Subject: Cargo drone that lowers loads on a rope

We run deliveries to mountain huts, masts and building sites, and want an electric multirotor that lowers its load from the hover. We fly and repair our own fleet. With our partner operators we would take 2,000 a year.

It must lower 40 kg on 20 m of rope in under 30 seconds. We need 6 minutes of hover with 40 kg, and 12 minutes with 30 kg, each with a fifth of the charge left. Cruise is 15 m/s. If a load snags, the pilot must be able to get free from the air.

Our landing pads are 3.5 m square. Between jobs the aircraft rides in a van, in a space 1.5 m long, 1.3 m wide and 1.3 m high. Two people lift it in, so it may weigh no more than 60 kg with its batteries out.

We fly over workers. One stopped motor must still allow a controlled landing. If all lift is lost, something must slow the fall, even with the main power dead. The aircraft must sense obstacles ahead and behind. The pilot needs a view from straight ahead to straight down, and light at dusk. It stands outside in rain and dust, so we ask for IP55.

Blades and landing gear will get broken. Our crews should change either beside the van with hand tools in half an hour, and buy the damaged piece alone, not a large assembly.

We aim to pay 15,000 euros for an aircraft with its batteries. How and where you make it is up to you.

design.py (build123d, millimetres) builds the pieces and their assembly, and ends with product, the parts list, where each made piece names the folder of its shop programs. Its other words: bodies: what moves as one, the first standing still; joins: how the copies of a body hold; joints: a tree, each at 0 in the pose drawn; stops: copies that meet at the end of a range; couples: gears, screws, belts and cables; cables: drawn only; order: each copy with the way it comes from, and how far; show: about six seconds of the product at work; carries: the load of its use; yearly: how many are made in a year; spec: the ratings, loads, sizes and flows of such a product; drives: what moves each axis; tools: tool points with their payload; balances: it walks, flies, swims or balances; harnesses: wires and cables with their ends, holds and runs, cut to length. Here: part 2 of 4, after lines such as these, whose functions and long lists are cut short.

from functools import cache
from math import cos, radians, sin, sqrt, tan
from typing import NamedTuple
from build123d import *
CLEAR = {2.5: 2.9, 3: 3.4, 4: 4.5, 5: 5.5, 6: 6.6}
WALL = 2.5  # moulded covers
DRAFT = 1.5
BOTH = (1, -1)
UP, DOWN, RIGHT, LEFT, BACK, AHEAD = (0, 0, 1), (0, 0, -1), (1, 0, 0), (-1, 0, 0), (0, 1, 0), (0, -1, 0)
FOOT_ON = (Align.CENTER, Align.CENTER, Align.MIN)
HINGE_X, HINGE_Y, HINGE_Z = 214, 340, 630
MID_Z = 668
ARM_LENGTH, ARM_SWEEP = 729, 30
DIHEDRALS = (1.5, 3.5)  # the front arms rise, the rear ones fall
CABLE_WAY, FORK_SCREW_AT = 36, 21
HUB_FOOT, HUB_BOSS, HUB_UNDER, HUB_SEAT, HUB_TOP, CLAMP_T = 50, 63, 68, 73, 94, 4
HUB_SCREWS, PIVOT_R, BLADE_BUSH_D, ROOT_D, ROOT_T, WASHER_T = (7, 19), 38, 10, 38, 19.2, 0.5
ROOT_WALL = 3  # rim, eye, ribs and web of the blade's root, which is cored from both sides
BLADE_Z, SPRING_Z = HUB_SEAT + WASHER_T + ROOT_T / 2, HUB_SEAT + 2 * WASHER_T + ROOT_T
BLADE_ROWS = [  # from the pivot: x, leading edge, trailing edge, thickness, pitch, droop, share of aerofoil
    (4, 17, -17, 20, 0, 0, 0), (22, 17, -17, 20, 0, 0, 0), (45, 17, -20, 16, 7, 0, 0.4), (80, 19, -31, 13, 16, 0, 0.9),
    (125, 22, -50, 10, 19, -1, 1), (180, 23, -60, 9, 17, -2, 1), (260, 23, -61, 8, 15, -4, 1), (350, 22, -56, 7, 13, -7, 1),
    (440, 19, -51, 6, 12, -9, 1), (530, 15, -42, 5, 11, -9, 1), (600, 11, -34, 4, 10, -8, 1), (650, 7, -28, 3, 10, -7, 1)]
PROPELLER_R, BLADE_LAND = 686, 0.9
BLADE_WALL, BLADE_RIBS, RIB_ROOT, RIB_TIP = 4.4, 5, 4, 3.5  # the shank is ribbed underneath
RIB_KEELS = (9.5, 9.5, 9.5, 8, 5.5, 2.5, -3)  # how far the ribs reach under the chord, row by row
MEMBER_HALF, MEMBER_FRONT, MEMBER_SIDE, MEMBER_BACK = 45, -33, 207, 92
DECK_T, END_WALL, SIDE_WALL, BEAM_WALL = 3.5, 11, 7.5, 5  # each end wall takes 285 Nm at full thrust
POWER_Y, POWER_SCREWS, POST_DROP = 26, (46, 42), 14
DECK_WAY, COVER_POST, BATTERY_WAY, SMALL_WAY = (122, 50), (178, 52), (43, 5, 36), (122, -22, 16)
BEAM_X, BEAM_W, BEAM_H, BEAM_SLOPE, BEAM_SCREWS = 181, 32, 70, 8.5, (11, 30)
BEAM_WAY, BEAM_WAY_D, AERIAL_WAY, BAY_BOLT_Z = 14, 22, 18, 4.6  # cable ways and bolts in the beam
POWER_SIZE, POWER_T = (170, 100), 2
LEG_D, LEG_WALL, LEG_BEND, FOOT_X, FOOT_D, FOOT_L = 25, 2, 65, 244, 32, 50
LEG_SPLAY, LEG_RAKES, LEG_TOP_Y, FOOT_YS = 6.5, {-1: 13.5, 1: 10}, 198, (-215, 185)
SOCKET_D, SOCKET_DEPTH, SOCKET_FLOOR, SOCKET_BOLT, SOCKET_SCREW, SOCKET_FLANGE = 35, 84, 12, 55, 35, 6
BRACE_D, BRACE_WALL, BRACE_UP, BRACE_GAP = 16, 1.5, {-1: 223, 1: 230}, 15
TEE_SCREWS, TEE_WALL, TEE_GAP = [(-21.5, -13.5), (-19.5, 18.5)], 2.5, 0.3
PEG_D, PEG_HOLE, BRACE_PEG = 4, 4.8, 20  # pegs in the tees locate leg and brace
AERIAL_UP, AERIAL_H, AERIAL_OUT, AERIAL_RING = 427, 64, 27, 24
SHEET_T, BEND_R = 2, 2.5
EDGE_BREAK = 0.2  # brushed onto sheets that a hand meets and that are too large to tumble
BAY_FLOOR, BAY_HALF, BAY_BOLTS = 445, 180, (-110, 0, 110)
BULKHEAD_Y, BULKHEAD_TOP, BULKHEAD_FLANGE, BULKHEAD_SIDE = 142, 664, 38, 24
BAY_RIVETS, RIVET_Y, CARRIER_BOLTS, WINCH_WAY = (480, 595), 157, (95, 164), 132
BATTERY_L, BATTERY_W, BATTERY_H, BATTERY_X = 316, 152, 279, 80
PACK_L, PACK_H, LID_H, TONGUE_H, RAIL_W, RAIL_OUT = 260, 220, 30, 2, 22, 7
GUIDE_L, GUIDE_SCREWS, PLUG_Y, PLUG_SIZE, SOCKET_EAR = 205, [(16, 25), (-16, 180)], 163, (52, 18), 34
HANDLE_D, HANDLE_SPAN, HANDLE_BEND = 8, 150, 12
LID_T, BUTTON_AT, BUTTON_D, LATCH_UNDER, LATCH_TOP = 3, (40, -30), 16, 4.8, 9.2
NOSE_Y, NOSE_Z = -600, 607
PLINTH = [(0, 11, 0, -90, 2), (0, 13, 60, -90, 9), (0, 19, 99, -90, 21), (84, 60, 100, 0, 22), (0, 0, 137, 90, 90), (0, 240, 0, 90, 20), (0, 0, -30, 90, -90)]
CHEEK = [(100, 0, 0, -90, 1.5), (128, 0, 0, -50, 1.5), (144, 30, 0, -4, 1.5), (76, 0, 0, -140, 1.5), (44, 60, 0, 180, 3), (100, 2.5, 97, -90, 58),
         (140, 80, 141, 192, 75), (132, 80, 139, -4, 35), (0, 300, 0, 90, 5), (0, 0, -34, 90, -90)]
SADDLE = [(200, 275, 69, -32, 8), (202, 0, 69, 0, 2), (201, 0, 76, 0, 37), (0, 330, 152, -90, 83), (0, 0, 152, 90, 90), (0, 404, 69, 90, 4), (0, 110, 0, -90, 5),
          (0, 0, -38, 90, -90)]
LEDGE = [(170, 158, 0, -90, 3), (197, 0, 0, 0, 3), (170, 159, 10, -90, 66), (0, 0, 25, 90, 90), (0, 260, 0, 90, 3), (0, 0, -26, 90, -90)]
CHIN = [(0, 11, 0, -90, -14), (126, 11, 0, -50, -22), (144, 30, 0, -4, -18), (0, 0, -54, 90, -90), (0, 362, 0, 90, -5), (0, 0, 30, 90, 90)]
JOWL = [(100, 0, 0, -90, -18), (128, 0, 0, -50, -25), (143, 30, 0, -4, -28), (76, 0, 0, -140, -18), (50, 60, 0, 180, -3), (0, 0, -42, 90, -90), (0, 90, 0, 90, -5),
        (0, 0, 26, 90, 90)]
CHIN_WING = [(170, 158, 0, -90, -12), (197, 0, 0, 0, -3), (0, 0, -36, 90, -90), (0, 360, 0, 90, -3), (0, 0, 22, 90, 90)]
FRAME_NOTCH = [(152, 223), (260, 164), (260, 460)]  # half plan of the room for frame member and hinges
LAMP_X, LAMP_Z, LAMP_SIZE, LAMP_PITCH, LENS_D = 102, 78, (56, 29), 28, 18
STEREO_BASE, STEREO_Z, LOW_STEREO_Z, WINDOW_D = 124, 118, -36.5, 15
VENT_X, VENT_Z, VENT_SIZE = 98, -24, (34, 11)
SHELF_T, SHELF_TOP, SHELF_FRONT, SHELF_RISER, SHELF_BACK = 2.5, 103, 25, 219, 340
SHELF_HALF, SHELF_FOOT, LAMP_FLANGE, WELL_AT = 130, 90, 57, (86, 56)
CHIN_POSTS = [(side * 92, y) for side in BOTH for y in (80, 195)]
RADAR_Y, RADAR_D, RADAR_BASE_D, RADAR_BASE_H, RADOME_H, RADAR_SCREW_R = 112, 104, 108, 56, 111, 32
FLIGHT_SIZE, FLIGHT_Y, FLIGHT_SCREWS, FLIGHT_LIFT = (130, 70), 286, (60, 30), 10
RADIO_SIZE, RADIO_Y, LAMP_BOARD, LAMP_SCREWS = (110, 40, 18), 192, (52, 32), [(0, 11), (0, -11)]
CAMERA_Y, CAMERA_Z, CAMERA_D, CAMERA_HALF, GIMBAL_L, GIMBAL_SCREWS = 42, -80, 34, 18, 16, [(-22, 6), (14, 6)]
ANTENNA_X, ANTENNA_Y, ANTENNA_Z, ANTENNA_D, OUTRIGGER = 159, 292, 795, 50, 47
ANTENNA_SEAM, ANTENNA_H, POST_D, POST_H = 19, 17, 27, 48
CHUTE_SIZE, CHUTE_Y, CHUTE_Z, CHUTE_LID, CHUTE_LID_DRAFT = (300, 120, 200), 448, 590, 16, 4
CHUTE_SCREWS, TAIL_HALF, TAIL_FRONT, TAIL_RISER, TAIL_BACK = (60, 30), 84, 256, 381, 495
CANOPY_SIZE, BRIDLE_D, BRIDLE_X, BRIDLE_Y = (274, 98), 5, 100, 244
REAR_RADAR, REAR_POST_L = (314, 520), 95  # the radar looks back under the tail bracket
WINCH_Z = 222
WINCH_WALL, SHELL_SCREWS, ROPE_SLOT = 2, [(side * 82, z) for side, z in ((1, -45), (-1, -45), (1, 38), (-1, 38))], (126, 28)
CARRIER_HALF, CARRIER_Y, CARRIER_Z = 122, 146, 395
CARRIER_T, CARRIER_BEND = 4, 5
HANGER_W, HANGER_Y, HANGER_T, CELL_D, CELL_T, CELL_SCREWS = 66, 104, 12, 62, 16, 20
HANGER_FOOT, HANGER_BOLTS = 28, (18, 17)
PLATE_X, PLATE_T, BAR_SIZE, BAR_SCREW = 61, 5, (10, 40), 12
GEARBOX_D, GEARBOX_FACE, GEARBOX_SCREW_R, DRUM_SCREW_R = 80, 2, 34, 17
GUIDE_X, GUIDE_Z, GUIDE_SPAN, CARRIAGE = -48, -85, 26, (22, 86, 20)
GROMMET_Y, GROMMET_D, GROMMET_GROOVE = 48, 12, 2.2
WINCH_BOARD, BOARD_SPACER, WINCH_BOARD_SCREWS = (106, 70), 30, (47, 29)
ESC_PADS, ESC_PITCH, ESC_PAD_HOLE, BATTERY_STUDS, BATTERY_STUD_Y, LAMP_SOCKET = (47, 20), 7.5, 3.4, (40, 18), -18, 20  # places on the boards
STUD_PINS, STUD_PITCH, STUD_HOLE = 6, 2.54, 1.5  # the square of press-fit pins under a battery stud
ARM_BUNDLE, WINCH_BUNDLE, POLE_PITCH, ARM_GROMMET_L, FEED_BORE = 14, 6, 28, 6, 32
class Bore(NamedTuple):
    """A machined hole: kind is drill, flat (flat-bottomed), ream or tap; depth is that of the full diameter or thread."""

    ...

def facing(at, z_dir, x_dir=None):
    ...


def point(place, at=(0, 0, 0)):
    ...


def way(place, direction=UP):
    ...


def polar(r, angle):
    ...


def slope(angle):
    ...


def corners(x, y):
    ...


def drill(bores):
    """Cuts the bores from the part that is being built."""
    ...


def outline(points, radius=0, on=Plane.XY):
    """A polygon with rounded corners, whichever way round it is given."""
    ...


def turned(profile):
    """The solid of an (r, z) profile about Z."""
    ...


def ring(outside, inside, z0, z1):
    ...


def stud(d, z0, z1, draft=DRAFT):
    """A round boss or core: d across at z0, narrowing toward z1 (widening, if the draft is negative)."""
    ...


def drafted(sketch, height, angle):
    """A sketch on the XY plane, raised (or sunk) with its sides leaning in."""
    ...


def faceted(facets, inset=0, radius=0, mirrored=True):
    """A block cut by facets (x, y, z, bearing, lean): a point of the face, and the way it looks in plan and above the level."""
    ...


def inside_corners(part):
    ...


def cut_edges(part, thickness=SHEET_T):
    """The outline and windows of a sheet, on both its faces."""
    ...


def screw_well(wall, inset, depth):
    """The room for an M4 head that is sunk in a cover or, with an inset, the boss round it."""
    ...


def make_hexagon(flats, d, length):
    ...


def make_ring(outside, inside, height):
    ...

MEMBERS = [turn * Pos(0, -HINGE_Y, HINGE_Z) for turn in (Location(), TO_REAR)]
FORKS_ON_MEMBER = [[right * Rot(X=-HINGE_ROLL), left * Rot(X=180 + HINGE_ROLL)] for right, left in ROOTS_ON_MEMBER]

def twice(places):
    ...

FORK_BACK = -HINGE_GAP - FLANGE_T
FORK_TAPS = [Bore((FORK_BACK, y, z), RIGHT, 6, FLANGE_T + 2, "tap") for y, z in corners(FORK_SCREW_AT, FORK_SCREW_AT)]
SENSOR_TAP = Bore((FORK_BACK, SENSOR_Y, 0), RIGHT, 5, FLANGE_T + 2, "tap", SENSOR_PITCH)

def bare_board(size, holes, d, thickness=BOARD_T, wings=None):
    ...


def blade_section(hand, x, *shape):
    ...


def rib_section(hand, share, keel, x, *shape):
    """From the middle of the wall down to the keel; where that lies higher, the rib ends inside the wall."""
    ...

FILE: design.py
def root_pockets():
    """The inner ribs of the shank run straight on through the root, past its eye."""
    lead, trail = BLADE_ROWS[0][1:3]
    with BuildSketch() as pockets:
        Circle(ROOT_D / 2 - ROOT_WALL)
        Circle(BLADE_BUSH_D / 2 + ROOT_WALL, mode=Mode.SUBTRACT)
        with GridLocations(0, (lead - trail) / BLADE_RIBS, 1, BLADE_RIBS - 2):
            Rectangle(ROOT_D, ROOT_WALL, mode=Mode.SUBTRACT)
        fillet(pockets.vertices(), 1)
    return pockets.sketch


def blade(hand):
    tip = PROPELLER_R - PIVOT_R
    with BuildPart() as part:
        loft([blade_section(hand, *row) for row in BLADE_ROWS])
        for k in range(BLADE_RIBS):
            loft([rib_section(hand, (k + 0.5) / BLADE_RIBS, keel, *row) for keel, row in zip(RIB_KEELS, BLADE_ROWS)], ruled=True)
        extrude(outline([(tip + 4, -30 * hand), (tip - 20, 25 * hand), (tip + 20, 25 * hand), (tip + 20, -30 * hand)]), 40, both=True, mode=Mode.SUBTRACT)
        add(turned([(0, -ROOT_T / 2), (ROOT_D / 2 - 0.2, -ROOT_T / 2), (ROOT_D / 2, 0), (ROOT_D / 2 - 0.2, ROOT_T / 2), (0, ROOT_T / 2)]), rotation=(0, 0, 180))
        for side in twice([Location()]):
            extrude(side * Pos(Z=ROOT_T / 2) * root_pockets(), (ROOT_WALL - ROOT_T) / 2, taper=2, mode=Mode.SUBTRACT)
        Hole(BLADE_BUSH_D / 2 + 0.1, ROOT_T)
    return part.part


@cache
def make_anticlockwise_blade():
    return blade(1)


@cache
def make_clockwise_blade():
    return blade(-1)


def make_friction_washer():
    return make_ring(30, BLADE_BUSH_D + 0.1, WASHER_T)


@cache
def make_blade_spring():
    """DIN 2093 C 20, pressed from 1.15 to 0.8 high: 225 N, which holds a folded blade with 0.8 Nm."""
    height = HUB_TOP - SPRING_Z
    return turned([(5.1, height - 0.5), (10, 0), (10, 0.5), (5.1, height)])


# ---- Frame

BEAMS = [Pos(side * BEAM_X, 0, MID_Z) * Rot(X=BEAM_SLOPE) for side in BOTH]
BEAM_HALF = (HINGE_Y - MEMBER_BACK) * cos(radians(BEAM_SLOPE)) + (MID_Z - HINGE_Z) * sin(radians(BEAM_SLOPE))
BEAM_TAPS = [Bore((x, end * BEAM_HALF, z), (0, -end, 0), 5, 12, "tap") for end in (-1, 1) for x, z in corners(*BEAM_SCREWS)]
DECK_POSTS = [(x, y + POWER_Y) for x, y in corners(*POWER_SCREWS)]
DECK_TAPS = [Bore((x, y, MEMBER_HALF), DOWN, 4, POST_DROP + 2, "tap") for x, y in DECK_POSTS]
COVER_TAPS = [Bore((side * COVER_POST[0], COVER_POST[1], MEMBER_HALF), DOWN, 4, 9, "tap") for side in BOTH]
FORK_SEAT_BORES = [
    Bore((FORK_BACK, 0, 0), LEFT, CABLE_WAY, END_WALL + 0.5, "flat"), Bore(SENSOR_TAP.at, LEFT, 8, END_WALL + 0.5),
                   *[Bore(tap.at, LEFT, CLEAR[6], END_WALL + 0.5) for tap in FORK_TAPS]]
FEED_BORES = [Bore((side * x - BEAM_X, -BEAM_HALF, z), AHEAD, d, BEAM_WALL + 0.5, "flat").moved(MEMBERS[0].inverse() * BEAMS[0])
              for x, z, d in (BATTERY_WAY, SMALL_WAY, (0, *SMALL_WAY[1:])) for side in BOTH[:1 + bool(x)]]
MEMBER_BORES = [
    *[bore.moved(MEMBERS[0].inverse() * beam) for beam in BEAMS for bore in (
        *[Bore((0, -BEAM_HALF, level * BEAM_WAY), AHEAD, BEAM_WAY_D, BEAM_WALL + 0.5, "flat") for level in BOTH],
        *[Bore(tap.at, AHEAD, CLEAR[5], BEAM_WALL + 0.5) for tap in BEAM_TAPS[:4]])],
    *[Bore((side * DECK_WAY[0], DECK_WAY[1], MEMBER_HALF), DOWN, 24, DECK_T + 0.5) for side in BOTH],
    Bore((0, POWER_Y, MEMBER_HALF), DOWN, 24, DECK_T + 0.5),  # takes the sprue's stub off the deck
    *DECK_TAPS, *COVER_TAPS]
POWER_AT = MEMBERS[0] * Pos(0, POWER_Y, MEMBER_HALF - POST_DROP) * Rot(Y=180)


def member_bores(end):
    return [*[bore.moved(fork) for fork in FORKS_ON_MEMBER[end] for bore in FORK_SEAT_BORES], *MEMBER_BORES, *([] if end else FEED_BORES)]


def member_block(end, share, radius, past):
    """The front (end 0) or rear member's outside (share 0) or its room (share 1), reaching so far past the open side."""
    walls = [((0, MEMBER_FRONT, 0), -90, DRAFT, DECK_T), (point(FORKS_ON_MEMBER[end][0], (FORK_BACK, 0, 0)), -ARM_SWEEP, DIHEDRALS[end], END_WALL),
             ((MEMBER_SIDE, 0, 0), 0, DRAFT, SIDE_WALL), ((0, MEMBER_BACK, 0), 90, BEAM_SLOPE, BEAM_WALL), ((0, 0, MEMBER_HALF), 90, 90, DECK_T)]
    facets = [(*(Vector(at) - Vector(*polar(cos(radians(lean)), bearing), sin(radians(lean))) * wall * share), bearing, lean) for at, bearing, lean, wall in walls]
    with BuildPart() as block:
        add(faceted([*facets, (0, 0, -MEMBER_HALF - 20, 90, -90)], radius=radius))
        split(bisect_by=Plane.XY.offset(-MEMBER_HALF - past))
    return block.part


@cache
def member_casting(end):
    under = MEMBER_HALF - DECK_T
    with BuildPart() as member:
        add(member_block(end, 0, 4, 0))
        add(member_block(end, 1, 2, 1), mode=Mode.SUBTRACT)
        with Locations(DECK_POSTS):
            add(stud(9.4, under, MEMBER_HALF - POST_DROP, 3))
        with Locations([tap.at[:2] for tap in COVER_TAPS]):
            add(stud(9, under, MEMBER_HALF - 7, 4))
    return member.part


def frame_member(end):
    with BuildPart() as member:
        add(member_casting(end))
        drill(member_bores(end))
    return member.part


def make_front_member():
    return frame_member(0)


def make_rear_member():
    return frame_member(1)


@cache
def make_power_board():
    with BuildPart() as board:
        add(bare_board(POWER_SIZE, corners(*POWER_SCREWS), 4.3, POWER_T))
        with Locations([(side * x, BATTERY_STUD_Y) for side in BOTH for x in BATTERY_STUDS]), GridLocations(STUD_PITCH, STUD_PITCH, STUD_PINS, STUD_PINS):
            Hole(STUD_HOLE / 2)
    return board.part


def beam_section():
    """Two ducts, power below and aerial leads above, with metal in the corners for the end screws."""
    x, z = BEAM_W / 2 - 2.4, BEAM_H / 2
    lower = [(x, 8), (x, 10 - z), (6, 10 - z), (4, 7.5 - z)]
    upper = [(x, 10.4), (x, z - 9.5), (6.5, z - 9.5), (6.5, z - 2.8)]
    with BuildSketch() as section:
        RectangleRounded(BEAM_W, BEAM_H, 4)
        for half in (lower, upper):
            add(outline(half + [(-u, v) for u, v in reversed(half)], 1.2), mode=Mode.SUBTRACT)
    return section.sketch


LEGS = [Pos(side * FOOT_X, 0, FOOT_D / 2) * Rot(Y=-side * LEG_SPLAY) * Plane.YZ.location for side in BOTH]


def leg_top(end):
    """Where the front (-1) or rear (1) upright meets the underside of the beam, in the leg's plane."""
    z = MID_Z + end * LEG_TOP_Y * slope(BEAM_SLOPE) - BEAM_H / 2 / cos(radians(BEAM_SLOPE))
    return end * LEG_TOP_Y, (z - FOOT_D / 2) / cos(radians(LEG_SPLAY))


def on_upright(end, height):
    """A place on an upright: Z up its axis, X square to the leg's plane."""
    x, top = leg_top(end)
    return facing((x + end * (top - height) * slope(LEG_RAKES[end]), height, 0), (*polar(1, 90 + end * LEG_RAKES[end]), 0), UP)


LEG_CORNERS = [(end, k) for end in (-1, 1) for k in (0, 1)]
SOCKETS = [LEGS[k] * on_upright(end, leg_top(end)[1]) for end, k in LEG_CORNERS]


def socket_seat(corner):
    """The middle of the beam's underside above a leg socket."""
    beam = BEAMS[corner % 2]
    return beam * Pos(0, point(beam.inverse() * SOCKETS[corner])[1], -BEAM_H / 2)


SOCKET_TAPS = [Bore((0, side * SOCKET_SCREW, 0), UP, 5, 9.5, "tap") for side in BOTH]
BAY_BORES = [Bore((-BEAM_W / 2, y, BAY_BOLT_Z), RIGHT, CLEAR[4], BEAM_W + 1) for y in BAY_BOLTS]
BEAM_BORES = [*BEAM_TAPS, *BAY_BORES, *[tap.moved(BEAMS[0].inverse() * socket_seat(corner)) for corner in (0, 2) for tap in SOCKET_TAPS]]
LEG_GRIP = SOCKET_D - 2 * (SOCKET_BOLT + 3) * slope(1)
LEG_BOLT = Bore((LEG_GRIP / 2, 0, -SOCKET_BOLT), LEFT, 5.1, SOCKET_D)


@cache
def make_side_beam():
    with BuildPart() as beam:
        extrude(Plane.XZ * beam_section(), BEAM_HALF, both=True)
        drill(BEAM_BORES)
    return beam.part


def socket_flange(corner):
    return SOCKETS[corner].inverse() * socket_seat(corner)


def socket_bores(corner):
    return [Bore((0, 0, -SOCKET_DEPTH), UP, LEG_D + 0.5, SOCKET_DEPTH - SOCKET_FLOOR), LEG_BOLT,
            *[Bore(tap.at, DOWN, CLEAR[5], SOCKET_FLANGE + 0.5).moved(socket_flange(corner)) for tap in SOCKET_TAPS]]


@cache
def socket_casting(corner):
    seat = Plane(socket_flange(corner))
    with BuildPart() as socket:
        x = seat.to_local_coords(Vector()).X
        half = [(x - 21, 14), (-9, SOCKET_SCREW + 7), (9, SOCKET_SCREW + 7), (x + 21, 14)]
        top = outline(half + [(u, -v) for u, v in reversed(half)], 7, seat).face()
        loft([top, Pos(Z=-SOCKET_FLANGE / seat.z_dir.Z) * Face(top.outer_wire().offset_2d(-0.3))])
        add(stud(SOCKET_D, 8, -SOCKET_DEPTH, 1))
        split(bisect_by=seat, keep=Keep.BOTTOM)
        add(stud(LEG_D - 0.2, -SOCKET_DEPTH, 10, 0.8), mode=Mode.SUBTRACT)
    return socket.part


def leg_socket(corner):
    with BuildPart() as socket:
        add(socket_casting(corner))
        drill(socket_bores(corner))
    return socket.part


def make_front_right_socket():
    return leg_socket(0)


def make_front_left_socket():
    return leg_socket(1)


def make_rear_right_socket():
    return leg_socket(2)


def make_rear_left_socket():
    return leg_socket(3)


def leg_path():
    ends = [point(on_upright(end, leg_top(end)[1]), (0, 0, -SOCKET_FLOOR)) for end in (-1, 1)]
    return [ends[0], point(on_upright(-1, 0)), point(on_upright(1, 0)), ends[1]]


LEG_BORES = [bore for end in (-1, 1) for bore in (Bore((LEG_D / 2, 0, -SOCKET_BOLT), LEFT, LEG_BOLT.d, LEG_D + 1).moved(on_upright(end, leg_top(end)[1])),
                                                  Bore((0, LEG_D / 2, 0), AHEAD, PEG_HOLE, LEG_D + 1).moved(on_upright(end, BRACE_UP[end])))]


@cache
def make_leg():
    with BuildPart() as leg:
        with BuildLine() as path:
            FilletPolyline(*leg_path(), radius=LEG_BEND)
        with BuildSketch(Plane(on_upright(-1, leg_top(-1)[1])).offset(-SOCKET_FLOOR)):
            Circle(LEG_D / 2)
            Circle(LEG_D / 2 - LEG_WALL, mode=Mode.SUBTRACT)
        sweep(path=path.wire())
        drill(LEG_BORES)
    return leg.part


def tee_place(end, k):
    """Y up the leg, X outward, in the plane of leg and brace."""
    place = LEGS[k] * on_upright(end, BRACE_UP[end])
    up = Vector(way(place))
    normal = Vector(BOTH[k], 0, 0).cross(up)
    return facing(point(place), normal, up.cross(normal))


TEES = [tee_place(*corner) for corner in LEG_CORNERS]
BRACE_WAY = tuple(Vector(way(TEES[0].inverse(), LEFT)) + way(TEES[2].inverse(), LEFT))
BRACE_LENGTHS = [round(2 * (point(tee)[0] - BRACE_GAP)) for tee in TEES[::2]]
BRACES = [facing((-length / 2, *point(tee)[1:]), RIGHT, way(tee)) for tee, length in zip(TEES[::2], BRACE_LENGTHS)]


def brace_bores(length):
    return [Bore((BRACE_D / 2, 0, z), LEFT, PEG_HOLE, BRACE_D + 1) for z in (BRACE_PEG, length - BRACE_PEG)]


def brace_tube(length):
    with BuildPart() as tube:
        add(ring(BRACE_D, BRACE_D - 2 * BRACE_WALL, 0, length))
        drill(brace_bores(length))
    return tube.part


def make_front_brace():
    return brace_tube(BRACE_LENGTHS[0])


def make_rear_brace():
    return brace_tube(BRACE_LENGTHS[1])


@cache
def make_tee_front():
    with BuildPart() as tee:
        with Locations(Plane.ZX):
            Cylinder(LEG_D / 2 + TEE_WALL, 64, rotation=(0, 0, 180))
        with Locations(facing((0, 0, 0), BRACE_WAY, DOWN)):
            Cylinder(BRACE_D / 2 + TEE_WALL, 56, align=FOOT_ON)
        extrude(outline([(0, 30), (-17, 30), (-36, 13), (-38, -4), (-16, -30), (0, -30)], 2), 4, taper=2)
        extrude(outline([(20, 31), (-51, 31), (-58, -31), (20, -31)]), 20, taper=DRAFT, mode=Mode.INTERSECT)
        split(bisect_by=Plane.XY.offset(TEE_GAP))  # the screws close this gap on the tubes
        with Locations(Plane.ZX):
            Cylinder(LEG_D / 2, 70, rotation=(0, 0, 180), mode=Mode.SUBTRACT)
        with Locations(facing((0, 0, 0), BRACE_WAY, DOWN)):
            Cylinder(BRACE_D / 2, 60, align=FOOT_ON, mode=Mode.SUBTRACT)
        add(stud(PEG_D, LEG_D / 2 + 1, LEG_D / 2 - 2.5, 5))
        with Locations(Vector(BRACE_WAY).normalized() * (BRACE_GAP + BRACE_PEG)):
            add(stud(PEG_D, BRACE_D / 2 + 1, BRACE_D / 2 - 2.5, 5))
        with Locations(TEE_SCREWS):
            Hole(CLEAR[4] / 2)
    return tee.part


@cache
def make_tee_back():
    with BuildPart() as tee:
        mirror(make_tee_front(), Plane.XY)
    return tee.part


def foot_section():
    with BuildSketch() as section:
        Circle(FOOT_D / 2)
        Circle(LEG_D / 2 + 0.02, mode=Mode.SUBTRACT)
    return section.sketch


@cache
def make_foot():
    with BuildPart() as foot:
        extrude(foot_section(), FOOT_L / 2, both=True)
    return foot.part


AERIALS = [LEGS[k] * on_upright(-1, AERIAL_UP) * Rot(Z=angle) for k, angle in enumerate((-40, -140))]


def aerial_box(inset, height, edge=1):
    with BuildPart() as box:
        with BuildSketch():
            with Locations((AERIAL_OUT - 2, 0)):
                RectangleRounded(22 - 2 * inset, 30 - 2 * inset, 5.5 - inset)
        extrude(amount=height, taper=0.8)
        fillet(box.edges().group_by(Axis.Z)[-1], edge)
    return box.part


@cache
def make_aerial_case():
    with BuildPart() as case:
        add(aerial_box(0, AERIAL_H, 2.5))
        add(stud(LEG_D + 7, 0, AERIAL_RING, 1))
        fillet(inside_corners(case.part), 0.8)
        add(aerial_box(2, AERIAL_H - 2), mode=Mode.SUBTRACT)
        add(stud(LEG_D + 0.5, 0, AERIAL_RING, 0.5), mode=Mode.SUBTRACT)
    return case.part


@cache
def make_radio_aerial():
    return aerial_box(2.03, AERIAL_H - 2)


# ---- Battery bay and batteries

BAY_X = BEAM_X - BEAM_W / 2
BULKHEADS = [Pos(Z=BAY_FLOOR) * Rot(Z=angle) for angle in (180, 0)]
PACKS = [Pos(side * BATTERY_X, 0, BAY_FLOOR) for side in BOTH]
GUIDES = [place * Pos(side * BATTERY_X, BULKHEAD_Y, 8) for place in BULKHEADS for side in BOTH]
BAY_BOLT_SEATS = [facing((side * (BAY_X - SHEET_T), *point(BEAMS[0], bore.at)[1:]), (-side, 0, 0)) for side in BOTH for bore in BAY_BORES]
BATTERY_SOCKETS = [Pos(side * BATTERY_X, -PLUG_Y, BULKHEAD_TOP - SHEET_T) for side in BOTH]
BATTERY_LATCHES = [Pos(side * BATTERY_X, PLUG_Y, BULKHEAD_TOP) for side in BOTH]
SOCKET_EAR_TAPS = [Bore((side * SOCKET_EAR, 0, 0), DOWN, 4, 8, "tap") for side in BOTH]


def folded(points, thickness=SHEET_T, on=Plane.XY, bend=BEND_R):
    """The section of a sheet whose middle runs through the points, with square bends."""
    steps = [(Vector(b) - Vector(a)).normalized() for a, b in zip(points, points[1:])]
    normals = [Vector(-step.Y, step.X) * thickness / 2 for step in steps]
    shifts = [normals[0], *[a + b for a, b in zip(normals, normals[1:])], normals[-1]]
    left, right = ([Vector(p) + shift * side for p, shift in zip(points, shifts)] for side in BOTH)
    with BuildSketch(on) as section:
        add(outline([(p.X, p.Y) for p in left + right[::-1]]))
        for a, b, *pair in zip(steps, steps[1:], left[1:], right[1:]):
            for corner, radius in zip(pair if a.cross(b).Z > 0 else pair[::-1], (bend, bend + thickness)):
                fillet(section.vertices().sort_by_distance(corner)[0], radius)
    return section.sketch


def cradle_side():
    """Outline, window and holes of a side wall, in Y and the height above the bay's floor."""
    top = [(y, MID_Z - BAY_FLOOR + 20 + y * slope(BEAM_SLOPE)) for y in (128, -128)]
    edge = [(BAY_HALF, -SHEET_T), (BAY_HALF, 60), (168, 80), (168, 180), (148, 190), *top, (-168, 172), (-168, 80), (-BAY_HALF, 60), (-BAY_HALF, -SHEET_T)]
    window = [(-100, 40), (100, 40), (125, 65), (125, 175), (100, 195), (-100, 165), (-125, 140), (-125, 65)]
    holes = [((point(seat)[1], point(seat)[2] - BAY_FLOOR), CLEAR[4]) for seat in BAY_BOLT_SEATS[:3]] + [((end * RIVET_Y, z - BAY_FLOOR), 4.1) for end in BOTH
                                                                                                         for z in BAY_RIVETS]
    return edge, window, holes


def cradle_floor_cuts():
    with BuildSketch() as cuts:
        with Locations(corners(*CARRIER_BOLTS)):
            Circle(CLEAR[6] / 2)
        with GridLocations(2 * BATTERY_X, 0, 2, 1):
            RectangleRounded(100, 200, 20)
        with Locations((0, -WINCH_WAY)):
            Circle(GROMMET_D / 2)
    return cuts.sketch


@cache
def make_cradle():
    edge, window, holes = cradle_side()
    x = BAY_X - SHEET_T / 2
    with BuildPart() as cradle:
        extrude(folded([(-x, 300), (-x, -SHEET_T / 2), (x, -SHEET_T / 2), (x, 300)], on=Plane.XZ), BAY_HALF, both=True)
        with BuildSketch(Plane.YZ):
            add(outline(edge))
            add(outline(window, 10), mode=Mode.SUBTRACT)
            for at, d in holes:
                with Locations(at):
                    Circle(d / 2, mode=Mode.SUBTRACT)
        extrude(amount=BAY_X + 1, both=True, mode=Mode.INTERSECT)
        extrude(cradle_floor_cuts(), -SHEET_T, mode=Mode.SUBTRACT)
        chamfer(cut_edges(cradle.part), EDGE_BREAK)
    return cradle.part


def bulkhead_top_cuts(front):
    with BuildSketch() as cuts:
        with Locations((0, PLUG_Y)), GridLocations(2 * BATTERY_X, 0, 2, 1):
            if front:
                RectangleRounded(PLUG_SIZE[0] + 1, PLUG_SIZE[1] + 1, 3)
                with GridLocations(2 * SOCKET_EAR, 0, 2, 1):
                    Circle(CLEAR[4] / 2)
            else:
                Circle(CLEAR[5] / 2)
    return cuts.sketch


def bulkhead_foot_cuts():
    with BuildSketch() as cuts:
        with Locations([(x, y) for x, y in corners(*CARRIER_BOLTS) if y > 0]):
            Circle(CLEAR[6] / 2)
    return cuts.sketch


def bulkhead_web_cuts():
    with BuildSketch() as cuts:
        with GridLocations(2 * BATTERY_X, 0, 2, 1), Locations([(x, z + 8) for x, z in GUIDE_SCREWS]):
            Circle(1.6)
        with Locations((0, 65), (0, 155)):
            RectangleRounded(80, 70, 15)
    return cuts.sketch


BULKHEAD_HALF, BULKHEAD_H, BEND_ZONE = BAY_X - SHEET_T, BULKHEAD_TOP - BAY_FLOOR, BEND_R + SHEET_T
CORNER_RELIEF = BEND_ZONE + 2


def bulkhead(front):
    y, half = BULKHEAD_Y + SHEET_T / 2, SHEET_T / 2
    with BuildPart() as sheet:
        extrude(folded([(BULKHEAD_Y + BULKHEAD_FLANGE, half), (y, half), (y, BULKHEAD_H - half), (BULKHEAD_Y + BULKHEAD_FLANGE, BULKHEAD_H - half)], on=Plane.YZ),
                BULKHEAD_HALF - CORNER_RELIEF, both=True)
        sides = [(BULKHEAD_HALF - half, BULKHEAD_Y + BULKHEAD_SIDE), (BULKHEAD_HALF - half, y)]
        extrude(folded(sides + [(-u, v) for u, v in reversed(sides)], on=Plane.XY.offset(CORNER_RELIEF)), BULKHEAD_H - 2 * CORNER_RELIEF)
        extrude(Pos(Z=BULKHEAD_H) * bulkhead_top_cuts(front), -SHEET_T, mode=Mode.SUBTRACT)
        extrude(bulkhead_foot_cuts(), SHEET_T, mode=Mode.SUBTRACT)
        extrude(Plane.XZ.offset(-BULKHEAD_Y) * bulkhead_web_cuts(), -SHEET_T, mode=Mode.SUBTRACT)
        drill([Bore((-BAY_X, RIVET_Y, z - BAY_FLOOR), RIGHT, 4.1, 2 * BAY_X) for z in BAY_RIVETS])
        chamfer(cut_edges(sheet.part), EDGE_BREAK)
    return sheet.part


@cache
def make_front_bulkhead():
    return bulkhead(True)


@cache
def make_rear_bulkhead():
    return bulkhead(False)


@cache
def make_rivet():
    grip = 2 * SHEET_T
    return turned([(0, 2), (2, 1.6), (3.5, 0), (2, 0), (2, -grip), (3.2, -grip), (2, -grip - 1.6), (0, -grip - 2)])


GUIDE_BORES = [Bore((x, 0, z), AHEAD, 2.3, 11) for x, z in GUIDE_SCREWS]


def guide_section():
    floor = PACK_L / 2 + RAIL_OUT + 0.3 - BULKHEAD_Y
    half = [(20, 0), (20, -10), (RAIL_W / 2 + 0.8, -10), (RAIL_W / 2 + 0.3, floor)]
    return outline(half + [(-x, y) for x, y in reversed(half)], 1)


@cache
def make_battery_guide():
    with BuildPart() as guide:
        extrude(guide_section(), GUIDE_L)
        drill(GUIDE_BORES)
    return guide.part


def pack_plan(inset):
    x, y, rail = BATTERY_W / 2 - inset, PACK_L / 2 - inset, RAIL_W / 2 - inset
    with BuildSketch() as plan:
        RectangleRounded(2 * x, 2 * y, 12 - inset)
        RectangleRounded(2 * rail, 2 * (y + RAIL_OUT), max(5.5 - inset, 2))
        fillet([plan.vertices().sort_by_distance((*root, 0))[0] for root in corners(rail, y)], WALL / 2)
    return plan.sketch


def pack_body(inset):
    shrink = PACK_H * slope(0.6)
    with BuildPart() as body:
        loft([Pos(Z=inset) * pack_plan(inset + shrink), Pos(Z=PACK_H) * pack_plan(inset)], ruled=True)
        fillet(body.edges().group_by(Axis.Z)[0], WALL / 2)
    return body.part


def lid_tongue(inset):
    """The shear joint between lid and case."""
    with BuildSketch() as plan:
        RectangleRounded(BATTERY_W - 2 * inset, PACK_L - 2 * inset, 12 - inset)
    return drafted(plan.sketch, -TONGUE_H, DRAFT)


@cache
def make_battery_case():
    with BuildPart() as case:
        add(pack_body(0))
        add([pack_body(WALL), Pos(Z=PACK_H) * lid_tongue(1.3)], mode=Mode.SUBTRACT)
    return case.part


LID_FRONT = PACK_L / 2 + RAIL_OUT - BATTERY_L
HANDLE_TAPS = [Bore((0, end * HANDLE_SPAN / 2, 0), UP, 4, 8, "tap") for end in BOTH]


def lid_body(inset):
    facets = [(BATTERY_W / 2, 0, 0, 0, 3), (0, PACK_L / 2, 0, 90, 3), (0, LID_FRONT, 0, -90, 3), (0, 0, LID_H, 90, 90), (0, 0, -20, 90, -90)]
    with BuildPart() as body:
        add(faceted([*facets, (0, -PACK_L / 2, 0, -90, 3)], inset, 11))
        add(faceted([(PLUG_SIZE[0] / 2 + 4, 0, 0, 0, 1), (0, -100, 0, 90, 3), facets[2], (0, 0, LID_H - 3, 90, 90), facets[4]], inset, 4))
    return body.part

@cache
def make_battery_lid():
    with BuildPart() as lid:
        add(lid_body(0))
        split(bisect_by=Plane.XY)
        add(lid_tongue(1.4))
        with BuildSketch():  # closes the rear rail; the latch bears here
            with Locations((0, PACK_L / 2)):
                RectangleRounded(RAIL_W, 2 * RAIL_OUT, 5.5)
        extrude(amount=LID_T, taper=3)
        add(lid_body(LID_T), mode=Mode.SUBTRACT)
        with Locations(BUTTON_AT):
            Hole(BUTTON_D / 2)
        with Locations([tap.at for tap in HANDLE_TAPS]):
            Hole(CLEAR[4] / 2)
    return lid.part


def handle_path():
    rise = BATTERY_H - PACK_H - LID_H - HANDLE_D / 2
    return [(0, -HANDLE_SPAN / 2, 0), (0, -HANDLE_SPAN / 2, rise), (0, HANDLE_SPAN / 2, rise), (0, HANDLE_SPAN / 2, 0)]


@cache
def make_battery_handle():
    with BuildPart() as handle:
        with BuildLine() as path:
            FilletPolyline(*handle_path(), radius=HANDLE_BEND)
        with BuildSketch(Plane(handle_path()[0])):
            Circle(HANDLE_D / 2)
        sweep(path=path.wire())
        drill(HANDLE_TAPS)
    return handle.part


@cache
def make_cell_stack():
    """Fourteen pouch cells on heater foils, under their management board and its push switch"""
    with BuildPart() as stack:
        with BuildSketch():
            with GridLocations(9.8, 0, 14, 1):
                RectangleRounded(9, 236, 2)
            Rectangle(130, 220)
        extrude(amount=195)
        Box(120, 200, 206, align=FOOT_ON)
        with Locations((0, -30, 0)):
            Box(50, 24, 238, align=FOOT_ON)
        with Locations(BUTTON_AT):
            Box(12, 12, PACK_H + LID_H - WALL - LID_T - 3.5, align=FOOT_ON)
    return stack.part


@cache
def make_battery_button():
    """A membrane with a plunger, which stands 0.5 over the switch."""
    r, under = BUTTON_D / 2, -LID_T
    return turned([(0, 1.5), (r + 1, 1.5), (r + 2, 0), (r, 0), (r, under), (r + 1, under), (r, under - 1.5), (r - 1.5, under - 1.5), (r - 1.5, 0.5), (2.5, 0.5),
                   (2, under - 3), (0, under - 3)])


@cache
def make_battery_plug():
    with BuildPart() as plug:
        with BuildSketch():
            RectangleRounded(*PLUG_SIZE, 3)
        extrude(amount=LID_H - 6)
        with Locations((0, 0, -8)), GridLocations(POLE_PITCH, 0, 2, 1):
            Box(16, 3, 16)
    return plug.part


@cache
def make_battery_socket():
    with BuildPart() as socket:
        with BuildSketch(Plane.XY.offset(SHEET_T)):
            RectangleRounded(*PLUG_SIZE, 3)
        extrude(amount=-52)
        with BuildSketch():
            SlotCenterToCenter(2 * SOCKET_EAR, 12)
        extrude(amount=-8)
        with Locations((0, 0, -7)), GridLocations(POLE_PITCH, 0, 2, 1):
            Box(16.4, 3.04, 18, mode=Mode.SUBTRACT)
        drill(SOCKET_EAR_TAPS)
    return socket.part


@cache
def make_battery_latch():
    with BuildPart() as latch:
        extrude(outline([(12, 13), (-12, 13), (-9, -31.5), (9, -31.5)], 7, Plane.XY.offset(LATCH_UNDER)), LATCH_TOP - LATCH_UNDER, taper=DRAFT)
        add(stud(13, LATCH_UNDER, 0))
        with BuildSketch(Plane.XY.offset(LATCH_TOP)):
            with Locations((0, -19)):
                SlotOverall(22, 3, rotation=90)
        extrude(amount=10, taper=DRAFT)
        Hole(2.65)
    return latch.part


# ---- Nose

NOSE = Pos(0, NOSE_Y, NOSE_Z)
MEMBER_IN_NOSE = NOSE.inverse() * MEMBERS[0]
DECK_Z = HINGE_Z + MEMBER_HALF - NOSE_Z
CHIN_FLOOR, CHIN_NOTCH = CHIN[3][2], DECK_Z - 2 * MEMBER_HALF - 4
COVER_SEATS = [Pos(side * WELL_AT[0], WELL_AT[1], SHELF_TOP) for side in BOTH] + [Pos(*point(MEMBER_IN_NOSE, tap.at)) for tap in COVER_TAPS]


def on_facet(facet, x, z):
    """A place on a facet that looks ahead: X across, Z out of it."""
    _, y0, z0, _, lean = facet
    return facing((x, y0 + (z - z0) * slope(lean), z), (0, *polar(1, 180 - lean)), RIGHT)


LAMPS = [facing((side * LAMP_X, LAMP_Z * slope(DRAFT), LAMP_Z), AHEAD, RIGHT) * Rot(X=-DRAFT) for side in BOTH]
LAMP_BOARDS = [facing((side * LAMP_X, SHELF_FRONT, LAMP_Z), AHEAD, RIGHT) for side in BOTH]
WINDOWS = [on_facet(facet, side * STEREO_BASE / 2, z) for facet, z in ((PLINTH[2], STEREO_Z), (CHIN[0], LOW_STEREO_Z)) for side in BOTH]
STEREOS = [Pos(0, 34, STEREO_Z), Pos(0, 29, LOW_STEREO_Z)]
STEREO_DROP = STEREO_Z - SHELF_TOP
STEREO_TAPS = [Bore((side * 45, 12, -STEREO_DROP), UP, 3, 8, "tap") for side in BOTH]
RADAR_TAPS = [Bore((*polar(RADAR_SCREW_R, 90 + 120 * k), 3), UP, 4, 9, "tap") for k in range(3)]
RADIO_TAPS = [Bore((side * 40, 0, 0), UP, 3, 8, "tap") for side in BOTH]
RADIO_AT = Pos(0, RADIO_Y, SHELF_TOP)
FLIGHT_AT = Pos(0, FLIGHT_Y, DECK_Z + FLIGHT_LIFT)
CAMERA_AT = Pos(0, CAMERA_Y, CAMERA_Z)
RADARS = [NOSE * Pos(0, RADAR_Y, SHELF_TOP), facing((SHELF_T - TAIL_HALF, *REAR_RADAR), RIGHT, BACK)]


@cache
def cover_skin(inset):
    cheek = faceted(CHEEK, inset, 6, mirrored=False)
    with BuildPart() as skin:
        add(faceted(PLINTH, inset, 6))
        add(cheek)
        mirror(cheek, Plane.YZ)
        add(faceted(SADDLE, inset, 8))
        add(faceted(LEDGE, inset, 5))
        split(bisect_by=Plane.XY.offset(-inset))
        fillet(inside_corners(skin.part), WALL / 2)
        with Locations(COVER_SEATS):
            add(screw_well(WALL, inset, 70), mode=Mode.SUBTRACT)
    return skin.part


def frame_notch(z):
    """The room that cover or chin leaves for the frame, from the seam to the height z."""
    side = 1 if z > 0 else -1
    with BuildPart() as notch:
        extrude(outline(FRAME_NOTCH + [(-x, y) for x, y in reversed(FRAME_NOTCH)], on=Plane.XY.offset(z)), -z - side * 2, taper=-3)
    return notch.part


def window_cuts(places, section):
    """Openings that a slide forms from the front."""
    with BuildPart() as cuts:
        for place in places:
            x, y, z = point(place)
            extrude(Plane((x, y + 9, z), x_dir=RIGHT, z_dir=AHEAD) * section, y + 70)
    return cuts.part


def oval(width, height):
    with BuildSketch() as sketch:
        if width > height:
            SlotOverall(width, height)
        else:
            Circle(height / 2)
    return sketch.sketch


def cover_windows():
    return [window_cuts(LAMPS, oval(LAMP_SIZE[0] - 4, LAMP_SIZE[1] - 4)), window_cuts(WINDOWS[:2], oval(10, 10))]


@cache
def make_nose_cover():
    with BuildPart() as cover:
        add(cover_skin(0))
        add(cover_skin(WALL), mode=Mode.SUBTRACT)
        fillet(inside_corners(cover.part), WALL / 2)
        add(frame_notch(DECK_Z), mode=Mode.SUBTRACT)
        add(cover_windows(), mode=Mode.SUBTRACT)
        with Locations((0, RADAR_Y)):
            add(stud(RADAR_BASE_D + 2.5, 120, 145, -1), mode=Mode.SUBTRACT)
        with Locations(COVER_SEATS[:2]):
            Cylinder(CLEAR[4] / 2, 3 * WALL, mode=Mode.SUBTRACT)
        with BuildSketch(*COVER_SEATS[2:]):  # slots take up the moulding's scatter between the two far screws
            SlotOverall(CLEAR[4] + 1, CLEAR[4])
        extrude(amount=1.5 * WALL, both=True, mode=Mode.SUBTRACT)
    return cover.part


@cache
def chin_skin(inset):
    jowl = faceted(JOWL, inset, 5, mirrored=False)
    with BuildPart() as skin:
        add(faceted(CHIN, inset, 6))
        add(jowl)
        mirror(jowl, Plane.YZ)
        add(faceted(CHIN_WING, inset, 7))
        split(bisect_by=Plane.XY.offset(inset), keep=Keep.BOTTOM)
        fillet(inside_corners(skin.part), WALL / 2)
    return skin.part


def chin_windows():
    return [window_cuts([on_facet(JOWL[0], side * VENT_X, VENT_Z) * Pos(Z=-6) for side in BOTH], oval(*VENT_SIZE)), window_cuts(WINDOWS[2:], oval(10, 10))]


@cache
def make_chin():
    holes = [*[(at, CLEAR[4]) for at in CHIN_POSTS], *[(point(STEREOS[1], tap.at)[:2], CLEAR[3]) for tap in STEREO_TAPS],
             *[((x, y + CAMERA_Y + 14), CLEAR[4]) for x, y in GIMBAL_SCREWS], *[((side * 52, CAMERA_Y + 30), 14) for side in BOTH]]
    with BuildPart() as chin:
        add(chin_skin(0))
        add(chin_skin(WALL), mode=Mode.SUBTRACT)
        add(frame_notch(CHIN_NOTCH), mode=Mode.SUBTRACT)
        add(chin_windows(), mode=Mode.SUBTRACT)
        drill([Bore((*at, CHIN_FLOOR), UP, d, WALL, "flat") for at, d in holes])
    return chin.part


@cache
def make_lamp_bezel():
    with BuildPart() as bezel:
        extrude(oval(*LAMP_SIZE), 2, taper=DRAFT)
        chamfer(bezel.edges().group_by(Axis.Z)[-1], 0.6)
        with GridLocations(LAMP_PITCH, 0, 2, 1):
            add(stud(LENS_D + 4.4, 0, -12))
            add(stud(LENS_D + 0.1, 0, -12, -0.5), mode=Mode.SUBTRACT)
            add(stud(LENS_D - 2, 0, 2, -30), mode=Mode.SUBTRACT)
    return bezel.part


@cache
def make_lamp_lens():
    return turned([(0, 1), (LENS_D / 2 - 1.2, 1), (LENS_D / 2 - 1.2, 0), (LENS_D / 2, 0), (LENS_D / 2, -4), (3.5, -16), (0, -16)])


@cache
def make_stereo_camera():
    with BuildPart() as camera:
        with BuildSketch(Plane.XZ.offset(-5)):
            SlotCenterToCenter(STEREO_BASE, 16)
            with Locations((0, -STEREO_DROP / 2)):
                Rectangle(104, STEREO_DROP)
        extrude(amount=-14)
        with Locations(Plane.ZX), GridLocations(0, STEREO_BASE, 1, 2):
            Cylinder(5, 5, align=FOOT_ON)
        drill(STEREO_TAPS)
    return camera.part


def shelf_holes():
    """(place, diameter) in the foot and the top."""
    foot = [*[(point(MEMBER_IN_NOSE, tap.at)[:2], CLEAR[4]) for tap in DECK_TAPS], *[((x, y + FLIGHT_Y), 4.2) for x, y in corners(*FLIGHT_SCREWS)]]
    top = [*[(at, CLEAR[4]) for at in CHIN_POSTS], *[(point(seat)[:2], 5.4) for seat in COVER_SEATS[:2]], ((0, RADAR_Y), 24),
           *[((tap.at[0], tap.at[1] + RADAR_Y), CLEAR[4]) for tap in RADAR_TAPS], *[(point(STEREOS[0], tap.at)[:2], CLEAR[3]) for tap in STEREO_TAPS],
           *[(point(RADIO_AT, tap.at)[:2], CLEAR[3]) for tap in RADIO_TAPS]]
    return foot, top


SHELF_PLAN = [(SHELF_HALF, 0), (SHELF_HALF, 45), (108, 70), (108, SHELF_RISER - 14), (SHELF_FOOT, SHELF_RISER - 10), (SHELF_FOOT, SHELF_BACK - 15),
              (SHELF_FOOT - 15, SHELF_BACK)]
SHELF_LINE = [(SHELF_FRONT + SHELF_T / 2, LAMP_FLANGE), (SHELF_FRONT + SHELF_T / 2, SHELF_TOP - SHELF_T / 2), (SHELF_RISER, SHELF_TOP - SHELF_T / 2),
              (SHELF_RISER, DECK_Z + SHELF_T / 2), (SHELF_BACK, DECK_Z + SHELF_T / 2)]
LAMP_TAPS = [Bore((x, y, 0), DOWN, 2.5, SHELF_T + 1, "tap").moved(place) for place in LAMP_BOARDS for x, y in LAMP_SCREWS]


@cache
def make_avionics_shelf():
    foot, top = shelf_holes()
    with BuildPart() as shelf:
        extrude(folded(SHELF_LINE, SHELF_T, Plane.YZ), SHELF_HALF, both=True)
        extrude(outline(SHELF_PLAN + [(-x, y) for x, y in reversed(SHELF_PLAN)]), 2 * SHELF_TOP, mode=Mode.INTERSECT)
        drill([*[Bore((*at, SHELF_TOP), DOWN, d, SHELF_TOP - DECK_Z, "flat") for at, d in foot + top], *LAMP_TAPS])
    return shelf.part


@cache
def make_flight_board():
    return bare_board(FLIGHT_SIZE, corners(*FLIGHT_SCREWS), 3.2)


@cache
def make_lamp_board():
    return bare_board(LAMP_BOARD, LAMP_SCREWS, 3.2)


@cache
def make_radio_module():
    with BuildPart() as radio:
        Box(*RADIO_SIZE, align=FOOT_ON)
        fillet(radio.edges().filter_by(Axis.Z), 4)
        with Locations((0, 0, RADIO_SIZE[2])), GridLocations(7, 0, 14, 1):
            Box(4, RADIO_SIZE[1], 6, mode=Mode.SUBTRACT)
        drill(RADIO_TAPS)
    return radio.part


@cache
def make_radar_base():
    r, lean = RADAR_BASE_D / 2, RADAR_BASE_H * slope(1.4)
    with BuildPart() as base:
        add(turned([(12, 0), (r - lean, 0), (r, RADAR_BASE_H), (r - 1.7, RADAR_BASE_H), (r - 1.95, RADAR_BASE_H - 4), (r - 3.6, RADAR_BASE_H - 4), (r - 3.6 - lean, 4.5),
                    (r - 5 - lean, 3), (12.3, 3)]))
        with Locations([tap.at[:2] for tap in RADAR_TAPS]):
            add(stud(CLEAR[4], 0, 3, -5), mode=Mode.SUBTRACT)
    return base.part


def radome_body(inset):
    with BuildPart() as body:
        add(stud(RADAR_D - 2 * inset, -4, RADOME_H - inset, 0.6))
        fillet(body.edges().sort_by(Axis.Z)[-1], 5 - inset)
    return body.part


@cache
def make_radome():
    with BuildPart() as radome:
        add(radome_body(0))
        add(radome_body(2), mode=Mode.SUBTRACT)
    return radome.part


@cache
def make_radar():
    """A phased-array panel on its own scanning drive"""
    with BuildPart() as radar:
        add(turned([(0, 3), (42, 3), (42, 34), (24, 34), (24, 56), (0, 56)]))
        with Locations((0, 0, 56)):
            Box(84, 18, 98, align=FOOT_ON)
        drill(RADAR_TAPS)
    return radar.part


GIMBAL_TOP, GIMBAL_PAD = CHIN_FLOOR - CAMERA_Z, 2
GIMBAL_X = CAMERA_HALF + GIMBAL_L
GIMBAL_TAPS = [Bore((GIMBAL_X, 0, side * 9), LEFT, 3, 5, "tap") for side in BOTH]
GIMBAL_LINE = [(-32, GIMBAL_TOP - GIMBAL_PAD - SHEET_T / 2), (GIMBAL_X + SHEET_T / 2, GIMBAL_TOP - GIMBAL_PAD - SHEET_T / 2), (GIMBAL_X + SHEET_T / 2, -15)]
GIMBAL_SPAN = (-13, 28)
GIMBAL_HOLES = [(x, y + 14) for x, y in GIMBAL_SCREWS]


@cache
def make_gimbal_bracket():
    with BuildPart() as bracket:
        extrude(folded(GIMBAL_LINE, on=Plane.XZ.offset(-GIMBAL_SPAN[1])), GIMBAL_SPAN[1] - GIMBAL_SPAN[0])
        with Locations(GIMBAL_HOLES):
            Hole(CLEAR[4] / 2, GIMBAL_TOP)
        drill([Bore((GIMBAL_X, 0, 0), RIGHT, 10, SHEET_T), *[Bore(tap.at, RIGHT, CLEAR[3], SHEET_T) for tap in GIMBAL_TAPS]])
    return bracket.part


@cache
def make_gimbal_damper():
    with BuildPart() as pad:
        with BuildSketch():
            with Locations((-1, sum(GIMBAL_SPAN) / 2 + 2)):
                RectangleRounded(60, 36, 4)
            with Locations(GIMBAL_HOLES):
                Circle(CLEAR[4] / 2, mode=Mode.SUBTRACT)
        extrude(amount=GIMBAL_PAD)
    return pad.part


@cache
def make_gimbal_stator():
    with BuildPart() as stator:
        with Locations(Plane.YZ):
            add(turned([(0, GIMBAL_X), (14, GIMBAL_X), (14, GIMBAL_X - 4), (11.5, GIMBAL_X - 4), (11.5, CAMERA_HALF + 3), (0, CAMERA_HALF + 3)]))
        drill(GIMBAL_TAPS)
    return stator.part


@cache
def make_gimbal_rotor():
    with BuildPart() as rotor:
        with Locations(Plane.YZ):
            add(turned([(0, CAMERA_HALF - 6), (3, CAMERA_HALF - 6), (3, CAMERA_HALF), (14, CAMERA_HALF), (14, GIMBAL_X - 4.3), (11.55, GIMBAL_X - 4.3),
                        (11.55, CAMERA_HALF + 2.95), (0, CAMERA_HALF + 2.95)]))
    return rotor.part


CAMERA_TAP = Bore((CAMERA_HALF, 0, 0), LEFT, 6, 8, "tap")


@cache
def make_pilot_camera():
    with BuildPart() as camera:
        Cylinder(CAMERA_D / 2, 2 * CAMERA_HALF, rotation=(0, 90, 0))
        fillet(camera.edges().filter_by(GeomType.CIRCLE), 3)
        with Locations(Plane.XZ):
            add(turned([(0, 0), (13, 0), (13, 19), (12, 20), (8, 20), (6, 18), (0, 19)]))
        drill([CAMERA_TAP])
    return camera.part


# ---- Tail

REAR_DECK_Z, REAR_RIM_Z = 2 * MID_Z - HINGE_Z - MEMBER_HALF, 2 * MID_Z - HINGE_Z + MEMBER_HALF
REAR_COVER_AT = Pos(0, HINGE_Y, REAR_RIM_Z)
REAR_COVER_H = REAR_POST_L + POST_DROP - 2 * MEMBER_HALF + WALL
REAR_POSTS = [(x, -y) for x, y in DECK_POSTS]
ANTENNAS = [Pos(side * ANTENNA_X, ANTENNA_Y, ANTENNA_Z) * Rot(Z=90 - 90 * side) for side in BOTH]
CHUTE_AT = Pos(0, CHUTE_Y, CHUTE_Z)
CHUTE_TAPS = [Bore((x, y, WALL), UP, 5, 10, "tap") for x, y in corners(*CHUTE_SCREWS)]
CHUTE_LID_TAPS = [Bore((side * 110, 0, CHUTE_SIZE[2] - WALL), DOWN, 3, 8, "tap") for side in BOTH]


@cache
def rear_cover_skin(inset):
    x, y, _ = point(FORKS_ON_MEMBER[1][0], (FORK_BACK + 2.2, 0, 0))
    facets = [(0, 1 - MEMBER_FRONT, 0, 90, 4), (x, -y, 0, ARM_SWEEP, 10), (MEMBER_SIDE + 1, 0, 0, 0, 20), (0, -MEMBER_BACK - 6.5, 0, -90, 12),
              (0, 0, REAR_COVER_H, 90, 90), (0, 0, -20, 90, -90)]
    with BuildPart() as skin:
        add(faceted(facets, inset, 5))
        with Locations((0, ANTENNA_Y - HINGE_Y)), GridLocations(2 * ANTENNA_X, 0, 2, 1):
            add(stud(57 - 2 * inset, 5, ANTENNA_Z - REAR_RIM_Z - inset, 4))
        fillet(inside_corners(skin.part), WALL / 2 + inset)
    return skin.part


@cache
def make_rear_cover():
    with BuildPart() as cover:
        add(rear_cover_skin(0))
        split(bisect_by=Plane.XY)
        add(rear_cover_skin(WALL), mode=Mode.SUBTRACT)
        fillet(inside_corners(cover.part), WALL / 2)
        with Locations(REAR_POSTS):
            Hole(CLEAR[4] / 2)
        with Locations((0, ANTENNA_Y - HINGE_Y)), GridLocations(2 * ANTENNA_X, 0, 2, 1):
            Hole(6.25)
    return cover.part


@cache
def make_rear_post():
    with BuildPart() as post:
        add(make_hexagon(8, 4, REAR_POST_L))
        add(stud(4, -6, REAR_POST_L - 12, 0))
    return post.part


def outrigger_plan(inset=0):
    with BuildSketch() as plan:
        with Locations((OUTRIGGER / 2 - 5, 0)):
            SlotCenterToCenter(OUTRIGGER - 2, ANTENNA_D + 10 - 2 * inset)
    return plan.sketch


@cache
def make_antenna_base():
    with BuildPart() as base:
        add(stud(ANTENNA_D, ANTENNA_SEAM - 2, 0))
        extrude(Pos(Z=ANTENNA_SEAM) * outrigger_plan(), -2, taper=DRAFT)
        add(stud(ANTENNA_D - 4, ANTENNA_SEAM, 2), mode=Mode.SUBTRACT)
        fillet(inside_corners(base.part), 1)
        Hole(6.25)
    return base.part


def antenna_cap_skin(inset):
    with BuildPart() as skin:
        extrude(outrigger_plan(inset), 8 - inset, taper=3)
        add(stud(ANTENNA_D + 1 - 2 * inset, 0, ANTENNA_H - inset))
        with Locations((OUTRIGGER, 0)):
            add(stud(POST_D + 1 - 2 * inset, 0, POST_H - inset, 1))
        fillet(inside_corners(skin.part), 1 + inset)
    return skin.part


@cache
def make_antenna_cap():
    with BuildPart() as cap:
        add(antenna_cap_skin(0))
        add(antenna_cap_skin(2), mode=Mode.SUBTRACT)
        fillet(inside_corners(cap.part), 1)
    return cap.part


@cache
def make_antenna():
    """A positioning patch on its threaded stud, with the helix for 4G and ADS-B beside it"""
    with BuildPart() as antenna:
        add(turned([(0, -12), (6, -12), (6, 2), (21, 2), (21, ANTENNA_SEAM + 10), (0, ANTENNA_SEAM + 10)]))
        with Locations((OUTRIGGER / 2, 0, ANTENNA_SEAM + 2)):
            Box(OUTRIGGER, 16, 2)
        with Locations((OUTRIGGER, 0, ANTENNA_SEAM + 1)):
            Cylinder(9, POST_H - 6, align=FOOT_ON)
    return antenna.part


TAIL_LINE = [(TAIL_FRONT, REAR_DECK_Z - SHELF_T / 2), (TAIL_RISER, REAR_DECK_Z - SHELF_T / 2), (TAIL_RISER, CHUTE_Z - SHELF_T / 2), (TAIL_BACK, CHUTE_Z - SHELF_T / 2)]
TAIL_EDGE, TAB_DROP, TAB_HALF = TAIL_HALF - 8, 188, 46
TAIL_AT = Pos(0, TAIL_RISER, REAR_DECK_Z)


def tail_holes():
    """(place, diameter) in the top, the shelf and the radar's tab."""
    top = [(point(MEMBERS[1], tap.at), CLEAR[4]) for tap in DECK_TAPS]
    shelf = [*[(point(CHUTE_AT, tap.at), CLEAR[5]) for tap in CHUTE_TAPS], (point(CHUTE_AT), 20)]
    tab = [*[(point(RADARS[1], tap.at), CLEAR[4]) for tap in RADAR_TAPS], (point(RADARS[1]), 24)]
    return top, shelf, tab


@cache
def make_tail_bracket():
    top, shelf, tab = tail_holes()
    home, z, x = TAIL_AT.inverse(), REAR_DECK_Z - SHELF_T / 2, SHELF_T / 2 - TAIL_HALF
    with BuildPart() as bracket:
        extrude(home * folded(TAIL_LINE, SHELF_T, Plane.YZ), TAIL_EDGE, both=True)
        extrude(home * folded([(0, z), (x, z), (x, REAR_DECK_Z - TAB_DROP)], SHELF_T, Plane.XZ.offset(-REAR_RADAR[0])), TAB_HALF, both=True)
        drill([Bore(at, DOWN, d, 6, "flat").moved(home) for at, d in top + shelf] + [Bore(at, LEFT, d, 7, "flat").moved(home) for at, d in tab])
    return bracket.part


def chute_body(inset, height, draft):
    """From the seam between box and lid, down or up."""
    side = 1 if height > 0 else -1
    with BuildPart() as body:
        with BuildSketch():
            RectangleRounded(CHUTE_SIZE[0] - 2 * inset, CHUTE_SIZE[1] - 2 * inset, 16 - inset)
        extrude(amount=height - side * inset, taper=draft)
        fillet(body.edges().group_by(Axis.Z)[-(side > 0)], 5 - inset)
    return body.part


CHUTE_SEAM = CHUTE_SIZE[2] - CHUTE_LID


@cache
def make_parachute_box():
    with BuildPart() as box:
        add(chute_body(0, -CHUTE_SEAM, 1))
        add(chute_body(WALL, -CHUTE_SEAM, 1), mode=Mode.SUBTRACT)
        with Locations(corners(*CHUTE_SCREWS)):
            Hole(CLEAR[5] / 2)
        Hole(10)
    return box.part


def bridle_notches():
    r = BRIDLE_D / 2
    with BuildPart() as notches:
        for side in BOTH:
            extrude(outline([(r + 1, 0), (r, BRIDLE_D), (-r, BRIDLE_D), (-r - 1, 0)], on=Plane((side * BRIDLE_X, -CHUTE_SIZE[1] / 2, 0), x_dir=RIGHT, z_dir=AHEAD)),
                    2 * WALL, both=True)
    return notches.solids()


@cache
def make_parachute_lid():
    with BuildPart() as lid:
        add(chute_body(0, CHUTE_LID, CHUTE_LID_DRAFT))
        add([chute_body(WALL, CHUTE_LID, CHUTE_LID_DRAFT), *bridle_notches()], mode=Mode.SUBTRACT)
        with Locations([tap.at[:2] for tap in CHUTE_LID_TAPS]):
            Hole(CLEAR[3] / 2)
    return lid.part


@cache
def make_parachute():
    """The packed canopy on its ejector, with controller and cell in the base"""
    with BuildPart() as chute:
        with BuildSketch(Plane.XY.offset(WALL)):
            RectangleRounded(200, 96, 10)
        extrude(amount=30)
        with BuildSketch(Plane.XY.offset(WALL + 30)):
            RectangleRounded(*CANOPY_SIZE, 30)
        extrude(amount=CHUTE_SIZE[2] - 2 * WALL - 30)
        drill(CHUTE_TAPS + CHUTE_LID_TAPS)
    return chute.part


# ---- Winch

WINCH = Pos(Z=WINCH_Z)
ENDS = [Location(), Rot(Z=180)]
ALONG_X = Plane.YZ.location
CARRIAGE_AT = Pos(GUIDE_X, 0, GUIDE_Z)
BAR_Y = HANGER_Y - CELL_T - BAR_SIZE[0] / 2
PLATE_OUT = PLATE_X + PLATE_T
SHELL_TAPS = [Bore((PLATE_OUT, y, z), LEFT, 4, PLATE_T + 1.5, "tap") for y, z in SHELL_SCREWS]
BAR_TAPS = [Bore((side * PLATE_X, BAR_Y, z * BAR_SCREW), (-side, 0, 0), 5, 12, "tap") for side in BOTH for z in BOTH]
CELL_TAPS = [Bore((side * CELL_SCREWS, HANGER_Y - CELL_T, 0), BACK, 6, 10, "tap") for side in BOTH]
GEARBOX_TAPS = [Bore((PLATE_X, *polar(GEARBOX_SCREW_R, 45 + 90 * k)), LEFT, 5, 12, "tap") for k in range(4)]
DRUM_TAPS = [Bore((GEARBOX_FACE, *polar(DRUM_SCREW_R, 45 + 90 * k)), RIGHT, 5, 10, "tap") for k in range(4)]
WINCH_BOARD_AT = facing((-PLATE_OUT - BOARD_SPACER, 0, 0), LEFT, AHEAD)
CARRIER_LINE = [*[(y, BAY_FLOOR - SHEET_T - CARRIER_T / 2 - CARRIER_Z) for y in (BAY_HALF, CARRIER_Y)], (CARRIER_Y, CARRIER_T / 2)]
HANGER_TOP = CARRIER_Z - WINCH_Z
HANGER_BORES = [Bore((side * HANGER_BOLTS[0], HANGER_Y - HANGER_BOLTS[1], HANGER_TOP), DOWN, 6, 9, "tap") for side in BOTH]
